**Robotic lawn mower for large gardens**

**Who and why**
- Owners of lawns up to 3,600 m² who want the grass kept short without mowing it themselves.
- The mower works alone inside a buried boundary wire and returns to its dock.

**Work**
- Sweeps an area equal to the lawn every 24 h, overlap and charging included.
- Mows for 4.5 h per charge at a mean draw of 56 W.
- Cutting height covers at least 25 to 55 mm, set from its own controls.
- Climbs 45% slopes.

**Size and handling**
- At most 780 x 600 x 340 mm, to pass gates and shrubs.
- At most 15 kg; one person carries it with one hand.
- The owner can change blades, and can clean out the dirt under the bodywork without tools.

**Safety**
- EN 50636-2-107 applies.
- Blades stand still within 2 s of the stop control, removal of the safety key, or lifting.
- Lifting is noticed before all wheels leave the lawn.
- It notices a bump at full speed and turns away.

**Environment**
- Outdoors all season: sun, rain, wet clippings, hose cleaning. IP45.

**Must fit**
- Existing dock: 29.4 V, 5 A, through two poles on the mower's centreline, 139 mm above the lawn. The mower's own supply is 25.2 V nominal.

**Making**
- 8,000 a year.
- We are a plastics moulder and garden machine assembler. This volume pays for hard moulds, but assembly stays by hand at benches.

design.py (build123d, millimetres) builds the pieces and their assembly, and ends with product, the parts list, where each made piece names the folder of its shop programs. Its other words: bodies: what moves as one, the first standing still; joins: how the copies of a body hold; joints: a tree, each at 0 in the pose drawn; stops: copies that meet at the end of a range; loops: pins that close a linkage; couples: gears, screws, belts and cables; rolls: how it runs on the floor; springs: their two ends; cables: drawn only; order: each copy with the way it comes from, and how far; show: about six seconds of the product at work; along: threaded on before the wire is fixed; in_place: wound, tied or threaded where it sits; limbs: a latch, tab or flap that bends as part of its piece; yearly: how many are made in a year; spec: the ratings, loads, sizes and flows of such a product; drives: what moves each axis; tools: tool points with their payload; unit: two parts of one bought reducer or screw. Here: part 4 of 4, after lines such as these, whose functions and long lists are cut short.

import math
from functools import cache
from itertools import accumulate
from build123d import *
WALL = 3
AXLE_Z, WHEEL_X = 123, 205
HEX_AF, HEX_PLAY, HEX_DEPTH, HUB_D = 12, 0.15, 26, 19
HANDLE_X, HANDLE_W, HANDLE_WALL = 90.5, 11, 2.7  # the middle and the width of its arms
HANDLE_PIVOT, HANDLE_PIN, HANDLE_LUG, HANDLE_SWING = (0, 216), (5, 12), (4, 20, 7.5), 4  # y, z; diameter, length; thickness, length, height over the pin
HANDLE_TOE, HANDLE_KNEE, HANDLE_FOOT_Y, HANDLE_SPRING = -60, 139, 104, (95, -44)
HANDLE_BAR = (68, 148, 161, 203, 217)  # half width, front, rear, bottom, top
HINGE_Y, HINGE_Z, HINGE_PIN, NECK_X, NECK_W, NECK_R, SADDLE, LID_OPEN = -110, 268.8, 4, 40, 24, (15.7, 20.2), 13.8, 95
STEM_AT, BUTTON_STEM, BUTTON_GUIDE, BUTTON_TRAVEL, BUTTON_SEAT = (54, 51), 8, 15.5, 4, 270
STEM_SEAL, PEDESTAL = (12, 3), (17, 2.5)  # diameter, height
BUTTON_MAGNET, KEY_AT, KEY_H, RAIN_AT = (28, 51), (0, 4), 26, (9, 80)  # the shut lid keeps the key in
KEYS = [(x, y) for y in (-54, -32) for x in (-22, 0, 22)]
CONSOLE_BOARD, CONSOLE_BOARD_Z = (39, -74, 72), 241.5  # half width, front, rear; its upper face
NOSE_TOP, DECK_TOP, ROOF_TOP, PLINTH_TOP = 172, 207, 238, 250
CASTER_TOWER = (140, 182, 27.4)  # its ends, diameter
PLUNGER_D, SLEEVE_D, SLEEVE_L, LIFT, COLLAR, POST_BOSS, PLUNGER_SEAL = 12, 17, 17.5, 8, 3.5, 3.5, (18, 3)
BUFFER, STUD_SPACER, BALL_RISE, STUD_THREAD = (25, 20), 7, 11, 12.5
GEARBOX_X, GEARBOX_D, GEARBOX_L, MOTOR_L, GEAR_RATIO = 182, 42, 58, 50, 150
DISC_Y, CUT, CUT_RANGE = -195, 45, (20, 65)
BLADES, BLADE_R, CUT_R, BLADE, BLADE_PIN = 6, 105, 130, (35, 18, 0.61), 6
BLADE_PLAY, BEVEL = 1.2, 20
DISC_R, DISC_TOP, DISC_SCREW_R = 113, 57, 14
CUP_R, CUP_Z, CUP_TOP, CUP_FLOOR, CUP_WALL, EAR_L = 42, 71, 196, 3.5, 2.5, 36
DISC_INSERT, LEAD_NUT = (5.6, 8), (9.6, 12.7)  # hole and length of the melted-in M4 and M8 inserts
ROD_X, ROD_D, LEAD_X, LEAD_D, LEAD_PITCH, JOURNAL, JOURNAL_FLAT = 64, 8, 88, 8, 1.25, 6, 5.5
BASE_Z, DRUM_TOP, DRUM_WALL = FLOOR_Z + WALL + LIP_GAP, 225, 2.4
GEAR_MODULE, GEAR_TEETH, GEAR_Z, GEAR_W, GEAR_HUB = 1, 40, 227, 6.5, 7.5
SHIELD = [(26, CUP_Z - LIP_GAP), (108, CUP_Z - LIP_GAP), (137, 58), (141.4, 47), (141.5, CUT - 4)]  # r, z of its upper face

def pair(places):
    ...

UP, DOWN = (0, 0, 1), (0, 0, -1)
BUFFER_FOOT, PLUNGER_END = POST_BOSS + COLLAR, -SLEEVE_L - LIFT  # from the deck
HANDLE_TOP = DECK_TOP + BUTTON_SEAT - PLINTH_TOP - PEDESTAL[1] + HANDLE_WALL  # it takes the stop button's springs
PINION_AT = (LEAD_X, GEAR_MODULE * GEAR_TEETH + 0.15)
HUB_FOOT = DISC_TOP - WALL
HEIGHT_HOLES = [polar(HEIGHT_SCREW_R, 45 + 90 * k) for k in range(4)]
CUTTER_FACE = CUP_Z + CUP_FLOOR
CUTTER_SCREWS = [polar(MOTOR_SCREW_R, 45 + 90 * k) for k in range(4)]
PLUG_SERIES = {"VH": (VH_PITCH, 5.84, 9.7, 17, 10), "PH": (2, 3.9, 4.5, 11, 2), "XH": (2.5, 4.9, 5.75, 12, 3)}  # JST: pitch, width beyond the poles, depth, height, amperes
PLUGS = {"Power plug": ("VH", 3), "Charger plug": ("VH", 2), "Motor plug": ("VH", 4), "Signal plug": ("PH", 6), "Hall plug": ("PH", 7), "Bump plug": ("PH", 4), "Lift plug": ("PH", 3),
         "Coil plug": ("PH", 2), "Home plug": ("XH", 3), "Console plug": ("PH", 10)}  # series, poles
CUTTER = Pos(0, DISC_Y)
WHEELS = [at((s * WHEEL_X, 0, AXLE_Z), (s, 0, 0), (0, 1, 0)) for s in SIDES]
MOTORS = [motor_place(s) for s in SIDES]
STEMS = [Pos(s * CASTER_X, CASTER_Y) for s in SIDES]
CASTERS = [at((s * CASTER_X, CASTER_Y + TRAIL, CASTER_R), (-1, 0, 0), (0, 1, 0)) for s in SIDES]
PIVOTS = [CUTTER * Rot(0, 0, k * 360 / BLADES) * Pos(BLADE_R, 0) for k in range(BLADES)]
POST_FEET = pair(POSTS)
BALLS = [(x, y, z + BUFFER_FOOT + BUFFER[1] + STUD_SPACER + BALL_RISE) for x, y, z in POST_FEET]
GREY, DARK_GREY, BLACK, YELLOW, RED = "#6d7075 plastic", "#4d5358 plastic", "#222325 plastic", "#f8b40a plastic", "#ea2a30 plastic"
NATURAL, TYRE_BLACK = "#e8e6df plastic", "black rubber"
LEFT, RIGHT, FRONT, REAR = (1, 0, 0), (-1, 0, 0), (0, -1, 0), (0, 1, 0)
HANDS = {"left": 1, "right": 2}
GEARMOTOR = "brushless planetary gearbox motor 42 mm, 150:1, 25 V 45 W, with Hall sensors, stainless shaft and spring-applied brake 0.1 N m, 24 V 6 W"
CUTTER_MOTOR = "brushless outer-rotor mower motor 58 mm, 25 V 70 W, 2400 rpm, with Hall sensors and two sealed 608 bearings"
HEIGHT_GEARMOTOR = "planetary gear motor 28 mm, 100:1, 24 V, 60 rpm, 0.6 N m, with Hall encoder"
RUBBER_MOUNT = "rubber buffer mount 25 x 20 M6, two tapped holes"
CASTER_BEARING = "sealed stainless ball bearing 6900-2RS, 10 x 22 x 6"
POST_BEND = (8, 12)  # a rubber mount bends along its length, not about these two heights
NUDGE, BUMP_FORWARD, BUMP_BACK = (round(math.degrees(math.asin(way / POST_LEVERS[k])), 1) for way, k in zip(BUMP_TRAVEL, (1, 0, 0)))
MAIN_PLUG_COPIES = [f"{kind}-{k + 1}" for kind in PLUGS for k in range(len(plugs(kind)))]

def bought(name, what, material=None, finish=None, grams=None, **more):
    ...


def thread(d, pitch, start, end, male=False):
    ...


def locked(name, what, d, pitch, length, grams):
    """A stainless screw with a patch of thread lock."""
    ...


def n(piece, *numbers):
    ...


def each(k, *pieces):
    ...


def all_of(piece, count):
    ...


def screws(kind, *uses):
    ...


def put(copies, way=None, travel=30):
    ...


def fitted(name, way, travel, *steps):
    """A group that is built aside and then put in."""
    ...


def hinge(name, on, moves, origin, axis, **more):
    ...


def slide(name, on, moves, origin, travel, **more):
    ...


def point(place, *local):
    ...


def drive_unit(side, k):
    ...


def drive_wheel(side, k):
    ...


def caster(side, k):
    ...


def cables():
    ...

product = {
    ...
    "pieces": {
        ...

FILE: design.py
        **bought("Gearbox output", GEARMOTOR, "steel", "steel", 220, threads=[thread(6, 1, (0, 0, WHEEL_X - GEARBOX_X + HEX_DEPTH), (0, 0, WHEEL_X - GEARBOX_X + HEX_DEPTH - 18))]),
        **bought("Gearbox ball bearing", GEARMOTOR, "steel", "steel", 8), **bought("Gearbox needle bearing", GEARMOTOR, "steel", "steel", 12),
        **bought("Wheel stator", GEARMOTOR, "steel", "blackened steel", 370), **bought("Wheel rotor", GEARMOTOR, "steel", "steel", 90),
        **bought("Cutter stator", CUTTER_MOTOR, "steel", "aluminium", 190, threads=[thread(4, 0.7, (*p, 0), (*p, 6)) for p in CUTTER_SCREWS]),
        **bought("Cutter rotor", CUTTER_MOTOR, "steel", "blackened steel", 140, threads=[thread(4, 0.7, (0, 0, HUB_FOOT + 0.3 - CUTTER_FACE), (0, 0, HUB_FOOT + 9.3 - CUTTER_FACE))]),
        **bought("Height motor", HEIGHT_GEARMOTOR, "steel", "zinc steel", 180, threads=[thread(3, 0.5, (*p, 0), (*p, -5)) for p in HEIGHT_HOLES]),
        **bought("Height motor shaft", HEIGHT_GEARMOTOR, "steel", "steel", 5),
        **bought("Battery pack", "lithium-ion pack 25.2 V 7 Ah, 7S2P 18650 of 3.5 Ah, with protection board and thermistor", "plastic", "#2456a6 plastic", 850),
        **bought("Post", RUBBER_MOUNT, "rubber NR", TYRE_BLACK, 9), **bought("Post plate", RUBBER_MOUNT, "steel", "zinc steel", 8.4, threads=[thread(6, 1, (0, 0, 0), (0, 0, 6))]),
        **bought("Ball stud", "ball stud DIN 71803 C10, M6, with locking patch", "stainless steel", "stainless steel", 8, threads=[thread(6, 1, (0, 0, 0), (0, 0, -STUD_THREAD), True)]),
        **bought("Stud spacer", "spacer sleeve 6.4 x 12 x 7", "stainless steel", "stainless steel", 4.5),
        **bought("Plunger seal", "single-lip sealing ring G 12 x 18 x 3", "rubber NBR", TYRE_BLACK, 0.9), **bought("Stem seal", "single-lip sealing ring G 8 x 12 x 3", "rubber NBR", TYRE_BLACK, 0.4),
        **bought("Ball socket", "snap-in polyurethane ball socket for a 10 mm ball stud, 120 N to pull off", "TPU", TYRE_BLACK, 4),
        **bought("Housing seal", "sealing ring of skinned sponge cord, 4 mm", "rubber EPDM", TYRE_BLACK, 14),
        **bought("Shaft seal", "rotary shaft seal 15 x 26 x 7, type A", "rubber NBR", TYRE_BLACK, 5),
        **bought("Holder O-ring", "ORING 56x2"), **bought("Socket O-ring", "ORING 26x2"), **bought("Cutter O-ring", "ORING 50x1.5"), **bought("Plunger O-ring", "ORING 12x1.5"),
        **bought("Potting", "polyurethane potting resin, 2 g", "resin", BLACK, 2),
        **bought("Vent", "snap-in pressure vent with PTFE membrane, for a 10 mm hole", "TPE", TYRE_BLACK, 1),
        **bought("Bonded seal", "bonded seal M4, 4.5 x 7 x 1, stainless with nitrile lip", "stainless steel", "stainless steel", 0.2),
        **bought("Electrode seal", "bonded seal M3, 3.6 x 7.5 x 1, stainless with nitrile lip", "stainless steel", "stainless steel", 0.2), **bought("Solder tag", "solder tag M3, tail bent up 45 deg", "brass", "tin", 0.1),
        **bought("Caster bearing inner", CASTER_BEARING, "stainless steel", "stainless steel", 3), **bought("Caster bearing outer", CASTER_BEARING, "stainless steel", "stainless steel", 7),
        **bought("Lead bush", "flanged sintered bush 6 x 10 x 6, flange 14 x 2", "sintered bronze", "bronze", 3), **bought("Rod bush", "sintered bush 8 x 12 x 8", "sintered bronze", "bronze", 3.4),
        **bought("Guide rod", "precision shaft 8 h6 x 95, hardened and ground", "stainless steel", "stainless steel", 38),
        **bought("Spring pin", "slotted spring pin ISO 8752 3 x 16, stainless", "stainless steel", "stainless steel", 0.6),
        **bought("Handle pin", "coiled spring pin ISO 8751 5 x 12, light duty, stainless", "stainless steel", "stainless steel", 0.8),
        **bought("Bump sensor", "potted 3-axis linear Hall sensor 3.3 V, 40 mT, I2C, with lead", "plastic", BLACK, 5),
        **bought("Hall switch", "potted Hall switch 3.3 V, push-pull, on above 22 mT and off below 16 mT, with lead", "plastic", BLACK, 4), **bought("Wire coil", "ferrite pick-up coil 100 mH with twisted pair", "copper", "copper", 18),
        **bought("Satellite antenna", "GNSS patch antenna 25 x 25 with U.FL lead", "ceramic", "#c9b79a plastic", 14), **bought("Mobile antenna", "4G antenna with U.FL lead", "plastic", BLACK, 5),
        **{kind: bought(kind, f"JST {series} shrouded header and plug, {poles} poles, {PLUG_SERIES[series][4]} A", "PA6", "white plastic", 2 if series == "VH" else 1)[kind] for kind, (series, poles) in PLUGS.items()},
        **bought("Magnet", "MAGNET 6x3"), **bought("Lift magnet", "MAGNET 10x2"),
        **bought("Housing screw", "TAPPING 4.2x16"), **bought("Cover screw", "TAPPING 4.2x13"), **bought("Frame screw", "TAPPING 4.2x19"), **bought("Small screw", "TAPPING 2.9x9.5"),
        **locked("Long machine screw", "button head screw ISO 7380", 4, 0.7, 10, 1.3), **locked("Short machine screw", "button head screw ISO 7380", 4, 0.7, 8, 1.1),
        **locked("Wheel screw", "button head screw ISO 7380", 6, 1, 20, 5), **locked("Set screw", "set screw ISO 4026", 4, 0.7, 6, 0.4),
        **bought("Post screw", "low head socket screw DIN 7984 M6 x 40, 8.8, with locking patch", "steel", "zinc steel", 9, threads=[thread(6, 1, (0, 0, 0), (0, 0, -40), True)]),
        **bought("Height motor screw", "ISO10642 M3x10"), **bought("Rain electrode", "ISO7045 M3x10", "stainless steel", "stainless steel"), **bought("Electrode nut", "ISO4032 M3", "stainless steel", "stainless steel"),
        **bought("Blade screw", "mower blade shoulder screw M4, shoulder 6 x 1.2, with locking patch", "steel", "zinc steel", 2, threads=[thread(4, 0.7, (0, 0, -BLADE_PLAY), (0, 0, -8), True)]),
        **bought("Disc insert", "brass heat-set insert M4 x 8, 6.3 across, for a 5.6 hole", "brass", "brass", 1, threads=[thread(4, 0.7, (0, 0, 0), (0, 0, -DISC_INSERT[1]))]),
        **bought("Lead nut", "brass heat-set insert M8 x 12.7, 10.2 across, for a 9.6 hole", "brass", "brass", 3, threads=[thread(LEAD_D, LEAD_PITCH, (0, 0, 0), (0, 0, -LEAD_NUT[1]))]),
        **bought("Stem washer", "shim washer 10 x 14 x 1, stainless", "stainless steel", "stainless steel", 0.6),
        **bought("Wheel washer", "wide washer ISO 7093 M6", "stainless steel", "stainless steel", 3), **bought("Small washer", "wide washer ISO 7093 M4", "stainless steel", "stainless steel", 1),
        **bought("Stop washer", "wide washer ISO 7093 M5", "steel", "zinc steel", 1.2),
    },
    "bodies": {
        "chassis": ["Tub-1"],
        **{f"{side} wheel": each(k, "Wheel", "Tyre", "Hub cap", "Wheel washer", "Wheel screw", "Gearbox output") for side, k in HANDS.items()},
        **{f"{side} rotor": each(k, "Wheel rotor") for side, k in HANDS.items()},
        **{f"{side} stem": [f"Caster stem-{k}", *(c for i in (2 * k - 1, 2 * k, 2 * k + 3, 2 * k + 4) for c in each(i, "Spring pin", "Stem washer", "Caster bearing inner"))] for side, k in HANDS.items()},
        **{f"{side} caster": each(k, "Caster wheel", "Caster tyre") + n("Caster bearing outer", 2 * k + 3, 2 * k + 4) for side, k in HANDS.items()},
        "cup": each(1, "Motor cup", "Lead nut", "Cutter O-ring", "Cutter stator", "Shield") + all_of("Rod bush", 2) + n("Magnet", 6) + screws("Short machine screw", "cutter motor") + screws("Housing screw", "shield"),
        "lead screw": each(1, "Lead screw", "Gear"),
        "pinion": ["Height motor shaft-1", "Gear-2"],
        "disc": (each(1, "Cutter rotor", "Disc hub", "Set screw", "Disc") + all_of("Small washer", 4) + screws("Long machine screw", "disc") + screws("Short machine screw", "spindle")
                 + all_of("Disc insert", BLADES) + all_of("Blade screw", BLADES)),
        **{f"blade {k}": n("Blade", k) for k in range(1, BLADES + 1)},
        "plungers": all_of("Plunger", 4) + all_of("Plunger O-ring", 4) + all_of("Post plate", 4) + all_of("Magnet holder", 4) + all_of("Post screw", 4) + all_of("Lift magnet", 4),  # each of the four rises by itself
        **{f"post {k}": n("Post", k) for k in range(1, 5)},
        **{f"head {k}": each(k, "Ball stud", "Stud spacer") + n("Post plate", k + 4) for k in range(1, 5)},
        "cover": (each(1, "Body", "Hood", "Bumper", "Bezel", "Left panel", "Right panel", "Left insert", "Right insert") + all_of("Ball socket", 4) + n("Magnet", 1, 2)
                  + screws("Cover screw", "hood", "left side", "right side") + screws("Small screw", "bumper")),
        "handle": ["Handle-1", "Magnet-8"] + all_of("Handle pin", 2),
        "lid": ["Lid-1"] + n("Magnet", 7, 9),
        "button": ["Stop button-1"] + n("Magnet", 3, 4) + all_of("Stop washer", 2) + screws("Cover screw", "button"),
        "key": ["Safety key-1", "Magnet-5"],
    },
    "joins": [
        *([*each(k, *two), how] for k in (1, 2) for *two, how in (("Tyre", "Wheel", "overmould"), ("Caster tyre", "Caster wheel", "overmould"), ("Hub cap", "Wheel", "snap"), ("Shaft seal", "Motor holder", "press"))),
        *([f"Caster bearing outer-{k}", "Tub-1" if k < 5 else f"Caster wheel-{(k - 3) // 2}", "press"] for k in range(1, 9)),
        *([f"Spring pin-{k}", f"Caster stem-{(k - 1) // 2 % 2 + 1}", "press"] for k in range(1, 9)),
        *([c, "Motor cup-1", "press"] for c in all_of("Rod bush", 2)),
        *([c, "Upper chassis-1", "press"] for c in all_of("Plunger seal", 4) + all_of("Stem seal", 2)),
        *([c, "Guide base-1", "press"] for c in all_of("Guide rod", 2) + ["Lead bush-1"]),
        ["Lead bush-2", "Guide frame-1", "press"], ["Gear-1", "Lead screw-1", "press"], ["Gear-2", "Height motor shaft-1", "press"],
        ["Lead nut-1", "Motor cup-1", "press"], *([c, "Disc-1", "press"] for c in all_of("Disc insert", BLADES)),  # knurled inserts, melted in
        *([f"Magnet-{k}", seat, "glue"] for k, seat in enumerate(["Body-1"] * 2 + ["Stop button-1"] * 2 + ["Safety key-1", "Motor cup-1", "Lid-1", "Handle-1", "Lid-1"], 1)),
        *([*each(k, "Lift magnet", "Magnet holder"), "glue"] for k in range(1, 5)), *([c, "Handle-1", "press"] for c in all_of("Handle pin", 2)),
        *([c, "Body-1", "snap"] for c in all_of("Ball socket", 4)),
        *([f"Pack pad-{k}", f"Battery pack-{(k - 1) % 2 + 1}", "glue"] for k in range(1, 5)),
        ["Bezel-1", "Body-1", "weld"], ["Vent-1", "Upper chassis-1", "snap"],
        *(["Potting-1", c, "glue"] for c in ["Charge socket-1"] + all_of("Contact", 2)),
        *([c, "Main board-1", "solder"] for c in MAIN_PLUG_COPIES),
        *([c, "Console board-1", "solder"] for c in ("Signal plug-2", "Console plug-2")),
    ],
    "joints": [
        *(j for side, k in HANDS.items() for j in (
            hinge(f"{side} wheel", "chassis", f"{side} wheel", point(WHEELS[k - 1]), LEFT),
            hinge(f"{side} rotor", "chassis", f"{side} rotor", point(MOTORS[k - 1], 0, 0, -GEARBOX_L), LEFT),
            hinge(f"{side} swivel", "chassis", f"{side} stem", point(STEMS[k - 1], 0, 0, CASTER_TOWER[0]), UP),
            hinge(f"{side} caster", f"{side} stem", f"{side} caster", point(CASTERS[k - 1]), LEFT))),
        slide("height", "chassis", "cup", (0, DISC_Y, CUP_TOP), (CUT_RANGE[0] - CUT, CUT_RANGE[1] - CUT)),
        hinge("lead screw", "chassis", "lead screw", (LEAD_X, DISC_Y, GEAR_Z), UP),
        hinge("pinion", "chassis", "pinion", point(CUTTER, *PINION_AT, GEAR_Z), UP),
        hinge("disc", "cup", "disc", (0, DISC_Y, DISC_TOP), UP),
        *(hinge(f"blade {k}", "disc", f"blade {k}", point(p, 0, 0, CUT), UP) for k, p in enumerate(PIVOTS, 1)),
        slide("lift", "chassis", "plungers", POST_FEET[0], (0, LIFT)),
        *(j for k, (x, y, z) in enumerate(POST_FEET, 1) for j in (
            hinge("bump" if k == 1 else f"post {k} bump", "plungers", f"post {k}", (x, y, z + BUFFER_FOOT + POST_BEND[0]), LEFT, flexes=f"Post-{k}", **({"range": [-BUMP_BACK, BUMP_FORWARD]} if k == 1 else {})),
            hinge("nudge" if k == 1 else f"post {k} nudge", f"post {k}", f"head {k}", (x, y, z + BUFFER_FOOT + POST_BEND[1]), REAR, flexes=f"Post-{k}", **({"range": [-NUDGE, NUDGE]} if k == 1 else {})))),
        {"name": "cover", "type": "ball", "on": "head 1", "moves": "cover", "at": list(BALLS[0]), "axis": list(UP)},  # it also pulls off the four balls by hand
        hinge("handle", "chassis", "handle", (0, *HANDLE_PIVOT), LEFT, range=[0, HANDLE_SWING]),
        hinge("lid", "chassis", "lid", (0, HINGE_Y, HINGE_Z), LEFT, range=[0, LID_OPEN], holds_by="hand"),  # a magnet holds it shut, and it leans open past centre
        slide("stop", "chassis", "button", (0, STEM_AT[1], PLINTH_TOP), (-BUTTON_TRAVEL, 0)),
        slide("key", "chassis", "key", (*KEY_AT, PLINTH_TOP), (0, 20), comes_out=True, after={"lid": LID_OPEN}),
    ],
    "limbs": [{"name": f"pad {k}", "of": "Key mat-1", "box": [[x - 6, y - 6, CONSOLE_BOARD_Z + 2], [x + 6, y + 6, PLINTH_TOP + 4]], "at": [x, y + 6, PLINTH_TOP - WALL], "axis": list(LEFT), "range": [0, 5.5]}
              for k, (x, y) in enumerate(KEYS, 1)],
    "loops": [{"type": "ball", "between": ["cover", f"head {k}"], "at": list(BALLS[k - 1]), "axis": list(UP)} for k in (2, 3, 4)],
    "stops": [
        {"joint": "height", "at": CUT_RANGE[0] - CUT, "between": ["Motor cup-1", "Guide base-1"]}, {"joint": "height", "at": CUT_RANGE[1] - CUT, "between": ["Motor cup-1", "Guide frame-1"]},
        {"joint": "lift", "at": 0, "between": ["Plunger-1", "Upper chassis-1"]}, {"joint": "lift", "at": LIFT, "between": ["Magnet holder-1", "Upper chassis-1"]},
        *({"joint": joint, "at": end, "between": ["Body-1", "Plunger-1"]} for joint, end in (("bump", -BUMP_BACK), ("bump", BUMP_FORWARD), ("nudge", -NUDGE), ("nudge", NUDGE))),
        *({"joint": "handle", "at": end, "between": ["Handle-1", "Upper chassis-1"]} for end in (0, HANDLE_SWING)),
        {"joint": "stop", "at": 0, "between": ["Stop washer-1", "Upper chassis-1"]}, {"joint": "stop", "at": -BUTTON_TRAVEL, "between": ["Stop button-1", "Upper chassis-1"]},
        {"joint": "key", "at": 0, "between": ["Safety key-1", "Upper chassis-1"]},
        {"joint": "lid", "at": 0, "between": ["Lid-1", "Upper chassis-1"]}, {"joint": "lid", "at": LID_OPEN, "between": ["Lid-1", "Upper chassis-1"]},
    ],
    "couples": [
        *({"follows": f"{side} rotor", "drive": f"{side} wheel", "ratio": GEAR_RATIO, "between": each(k, "Wheel rotor", "Gearbox output"), "unit": True} for side, k in HANDS.items()),
        {"follows": "lead screw", "drive": "height", "ratio": -360 / LEAD_PITCH, "between": ["Lead screw-1", "Lead nut-1"]},
        {"follows": "pinion", "drive": "lead screw", "ratio": -1, "between": ["Gear-2", "Gear-1"]},
    ],
    "springs": [
        *({"copy": f"Lift spring-{k}", "from": ["plungers", [x, y, z + PLUNGER_END]], "to": ["chassis", [x, y, z - WALL]]} for k, (x, y, z) in enumerate(POST_FEET, 1)),
        *({"copy": f"Button spring-{k}", "from": ["chassis", [x, y, PLINTH_TOP + PEDESTAL[1]]], "to": ["button", [x, y, BUTTON_SEAT]]} for k, (x, y) in enumerate(pair([STEM_AT]), 1)),
        *({"copy": f"Button spring-{k}", "from": ["chassis", [x, y, DECK_TOP]], "to": ["handle", [x, y, HANDLE_TOP - HANDLE_WALL]]} for k, (x, y) in enumerate(pair([HANDLE_SPRING]), 3)),
        {"copy": "Bellows-1", "from": ["cup", [0, DISC_Y, SHIELD[0][1]]], "to": ["chassis", [0, DISC_Y, BASE_Z]]},  # a seal that folds, and no spring
    ],
    "rolls": {"along": list(FRONT), "wheels": [*([f"{side} wheel", f"Tyre-{k}"] for side, k in HANDS.items()), *([f"{side} caster", f"Caster tyre-{k}"] for side, k in HANDS.items())]},
    "drives": [
        *({"joint": f"{side} wheel", "by": each(k, "Wheel stator", "Wheel rotor"), "rated": 6, "peak": 15, "speed": 186} for side, k in HANDS.items()),
        {"joint": "disc", "by": ["Cutter stator-1", "Cutter rotor-1"], "rated": 0.28, "peak": 0.47, "speed": 14400},
        {"joint": "height", "by": ["Height motor-1", "Height motor shaft-1"], "rated": 150, "peak": 240, "speed": 1.25},
    ],
    "tools": [{"on": "Disc-1", "at": [0, DISC_Y, CUT], "payload_kg": 0}],
    # Rails: VBAT, 25.2 V from both packs, each behind a 10 A fuse. It is charged with 29.4 V and 5 A through the nose contacts, a 7 A fuse, an ideal diode, a shunt and a switch that the controller
    # closes only while both thermistors read 0 to 45 C. The controller reads the packs' and the dock's voltage and the charge current, and so goes home, knows that it has docked, and leaves when full.
    # VSYS, 0.3 A, comes from the dock, or from VBAT through the main switch, which the safety key closes: with the key out the packs give under 0.1 mA. From it come 5 V 1 A, cut off under 20 V, and 3.3 V 0.5 A.
    # VM, 25.2 V, 6.5 A rated and 13 A peak, is VBAT behind a switch that either stop channel, the safety key, the lid's switch, any of the four lift switches or the handle's switch opens. Two latches keep it open:
    # after stop, key or an opened lid until START is pressed and the lid is shut, and after a lift until the controller arms it anew. The bridges brake on what the motors feed back.
    # Each wheel motor (limited to 3.4 A) and the cutter motor (5.8 A) has three half bridges with current sensing on VM, a 4 mm lead for its phases and a 3 mm lead for its Hall sensors.
    # The wheels' 3 mm leads also feed their brakes from VM, each through a switch that the controller pulses to half voltage once the brake is open, and that opens together with VM's.
    # The height motor has an H-bridge on VM, limited to 0.21 A to spare gears and stops, and one lead with its encoder. Its home switch, each lift switch, bump sensor and coil has a lead and plug of its own.
    # The switches open as their magnets leave: at about 5 mm of the cover's 8 mm lift, and 3.8 mm of the handle's 11. The bump sensors read which way their magnets move, whatever the gap, and trip at 2 mm.
    # Both have the same I2C address, so the front one has a bus of its own, and the rear one is on the bus of the tilt chip and the charge gauge.
    # A knock on the tail cover is told by the wheels' current and the tilt chip. The sounder, which warns before the blades start, is on the main board, and is heard through the vent and the walls.
    # Keys, stop sensors (they trip at half the button's travel), key switches, the lid's switch, radio, both antennas and the rain electrodes are on the console board, which a 10-core lead joins to the main board.
    "cables": cables(),
    "order": [  # the tyres are moulded on, not pushed on
        put("Tub-1"),
        *(step for side, k in HANDS.items() for step in caster(side, k)),
        *(step for side, k in HANDS.items() for step in drive_unit(side, k)),
        *fitted("socket", FRONT, 30, put("Charge socket-1"), put(all_of("Contact", 2), FRONT, 70), {"put": ["Potting-1"], "in_place": "poured"}, put("Socket O-ring-1", REAR)), put(screws("Cover screw", "socket"), FRONT, 40),
        put(n("Hall switch", 1, 2) + all_of("Wire coil", 2), UP, 50), put(screws("Small screw", "floor"), UP, 50),
        put("Bellows-1", UP, 110),
        *fitted("base", UP, 60, put("Guide base-1"), put(all_of("Guide rod", 2) + ["Lead bush-1"], UP)), put(screws("Housing screw", "clamp"), UP, 60),
        *fitted("cup", UP, 180, put("Motor cup-1"), put("Rod bush-1", DOWN), put(["Rod bush-2", "Lead nut-1", "Magnet-6"], UP), put("Cutter O-ring-1", UP, 150), put(["Cutter stator-1", "Cutter rotor-1"], UP, 150),
                put(screws("Short machine screw", "cutter motor"), DOWN), put("Disc hub-1", DOWN), put("Set screw-1", LEFT, 10), put("Small washer-1", DOWN), put(screws("Short machine screw", "spindle"), DOWN), put("Lead screw-1", DOWN, 60)),
        *fitted("frame", UP, 110, put("Guide frame-1"), put("Lead bush-2", DOWN, 10), put(["Height motor-1", "Height motor shaft-1"], DOWN, 110), put(all_of("Height motor screw", 4), UP),
                put("Hall switch-5", UP), put(screws("Small screw", "home"), UP)),
        put(all_of("Frame screw", 4), UP, 110), put("Gear-1", UP), put("Gear-2", UP),
        put("Shield-1", DOWN, 40), put(screws("Housing screw", "shield"), DOWN),
        *fitted("disc", DOWN, 30, put("Disc-1"), put(all_of("Disc insert", BLADES), DOWN), put(all_of("Blade", BLADES), DOWN), put(all_of("Blade screw", BLADES), DOWN)),
        put(n("Small washer", 2, 3, 4), DOWN), put(screws("Long machine screw", "disc"), DOWN),
        put(n("Pack pad", 1, 2), UP, 110), put(all_of("Battery pack", 2), UP, 110), put(n("Pack pad", 3, 4), UP, 40), put("Board carrier-1", UP, 40), put(screws("Housing screw", "carrier"), UP),
        put(n("Hall switch", 3, 4), UP), put(screws("Small screw", "carrier"), UP),
        *fitted("main board", UP, 30, put("Main board-1"), put(MAIN_PLUG_COPIES, UP)), put(screws("Small screw", "main board"), UP),
        put("Housing seal-1", UP, 80),
        *fitted("upper chassis", UP, 90, put("Upper chassis-1"), put(all_of("Plunger seal", 4), UP), put(all_of("Stem seal", 2), DOWN), put(n("Button spring", 3, 4), UP),
                fitted("handle", UP, 50, put("Handle-1"), put("Magnet-8", DOWN)), put("Handle pin-1", LEFT, 20), put("Handle pin-2", RIGHT, 20), put(all_of("Plunger", 4) + ["Vent-1"], UP, 40),
                put(all_of("Plunger O-ring", 4), UP), *(put(n("Post", k) + n("Post plate", k, k + 4), UP) for k in range(1, 5)), put(all_of("Lift spring", 4), DOWN, 40), put(all_of("Magnet holder", 4), DOWN),
                put(all_of("Post screw", 4), DOWN, 50), put(all_of("Lift magnet", 4), DOWN), put(all_of("Stud spacer", 4), UP), put(all_of("Ball stud", 4), UP),
                put(all_of("Electrode seal", 2), UP), put(all_of("Rain electrode", 2), UP), put(all_of("Solder tag", 2), DOWN), put(all_of("Electrode nut", 2), DOWN),
                put(screws("Small screw", "striker"), UP), put(all_of("Button spring", 2), UP),
                fitted("button", UP, 50, put("Stop button-1"), put(n("Magnet", 3, 4), DOWN)), put(all_of("Stop washer", 2), DOWN), put(screws("Cover screw", "button"), DOWN),
                fitted("key", UP, 30, put("Safety key-1"), put("Magnet-5", DOWN)), fitted("lid", UP, 40, put("Lid-1"), put(n("Magnet", 7, 9), DOWN)),
                put("Console cap-1", UP, 40), put(n("Bonded seal", 9, 10, 11), DOWN), put(screws("Cover screw", "console"), DOWN),
                put("Key mat-1", DOWN, 90), fitted("console board", DOWN, 90, put("Console board-1"), put(["Signal plug-2", "Console plug-2"], DOWN)), put(screws("Small screw", "console board"), DOWN, 90),
                put(all_of("Bump sensor", 2) + ["Hall switch-6", "Satellite antenna-1", "Mobile antenna-1"], DOWN, 40), put(screws("Small screw", "ceiling"), DOWN, 40)),
        put(screws("Housing screw", "housing"), UP, 90),
        put("Tail cover-1", REAR, 100), put(screws("Cover screw", "tail"), REAR, 50),
        *(step for side, k in HANDS.items() for step in drive_wheel(side, k)),
        *fitted("cover", UP, 280, put("Body-1"), put("Bezel-1", REAR, 20), put(all_of("Ball socket", 4), UP), put(n("Magnet", 1, 2), DOWN), put("Bumper-1", UP, 12), put(screws("Small screw", "bumper"), DOWN),
                put(["Left insert-1"], LEFT, 60), put(["Left panel-1"], LEFT, 60), put(screws("Cover screw", "left side"), RIGHT), put(["Right insert-1"], RIGHT, 60), put(["Right panel-1"], RIGHT, 60), put(screws("Cover screw", "right side"), LEFT),
                put("Hood-1", UP, 180), put(screws("Cover screw", "hood"), DOWN)),
    ],
    "show": [
        {"move": {"height": -20, "disc": -720}, "seconds": 1.2},
        {"move": {"roll": 600, "disc": -3600}, "seconds": 2, "steady": True},
        {"move": {"bump": -BUMP_BACK, "disc": -3960}, "seconds": 0.3},
        {"move": {"bump": 0, "roll": 300, "left swivel": 180, "right swivel": -180, "disc": -5400}, "seconds": 1.2},
        {"move": {"stop": -BUTTON_TRAVEL, "height": 15}, "seconds": 0.7},
        {"move": {"stop": 0, "lid": LID_OPEN}, "seconds": 1},
    ],
    "spec": {"size": [705, 526, 300], "grams": 13800, "volts": 25.2, "watts": 56, "ip": 45, "run_hours": 4.5,
             "loads": [{"on": "Handle-1", "newtons": 138, "way": list(UP), "at": [0, sum(HANDLE_BAR[1:3]) / 2, HANDLE_BAR[3]]}]},
}
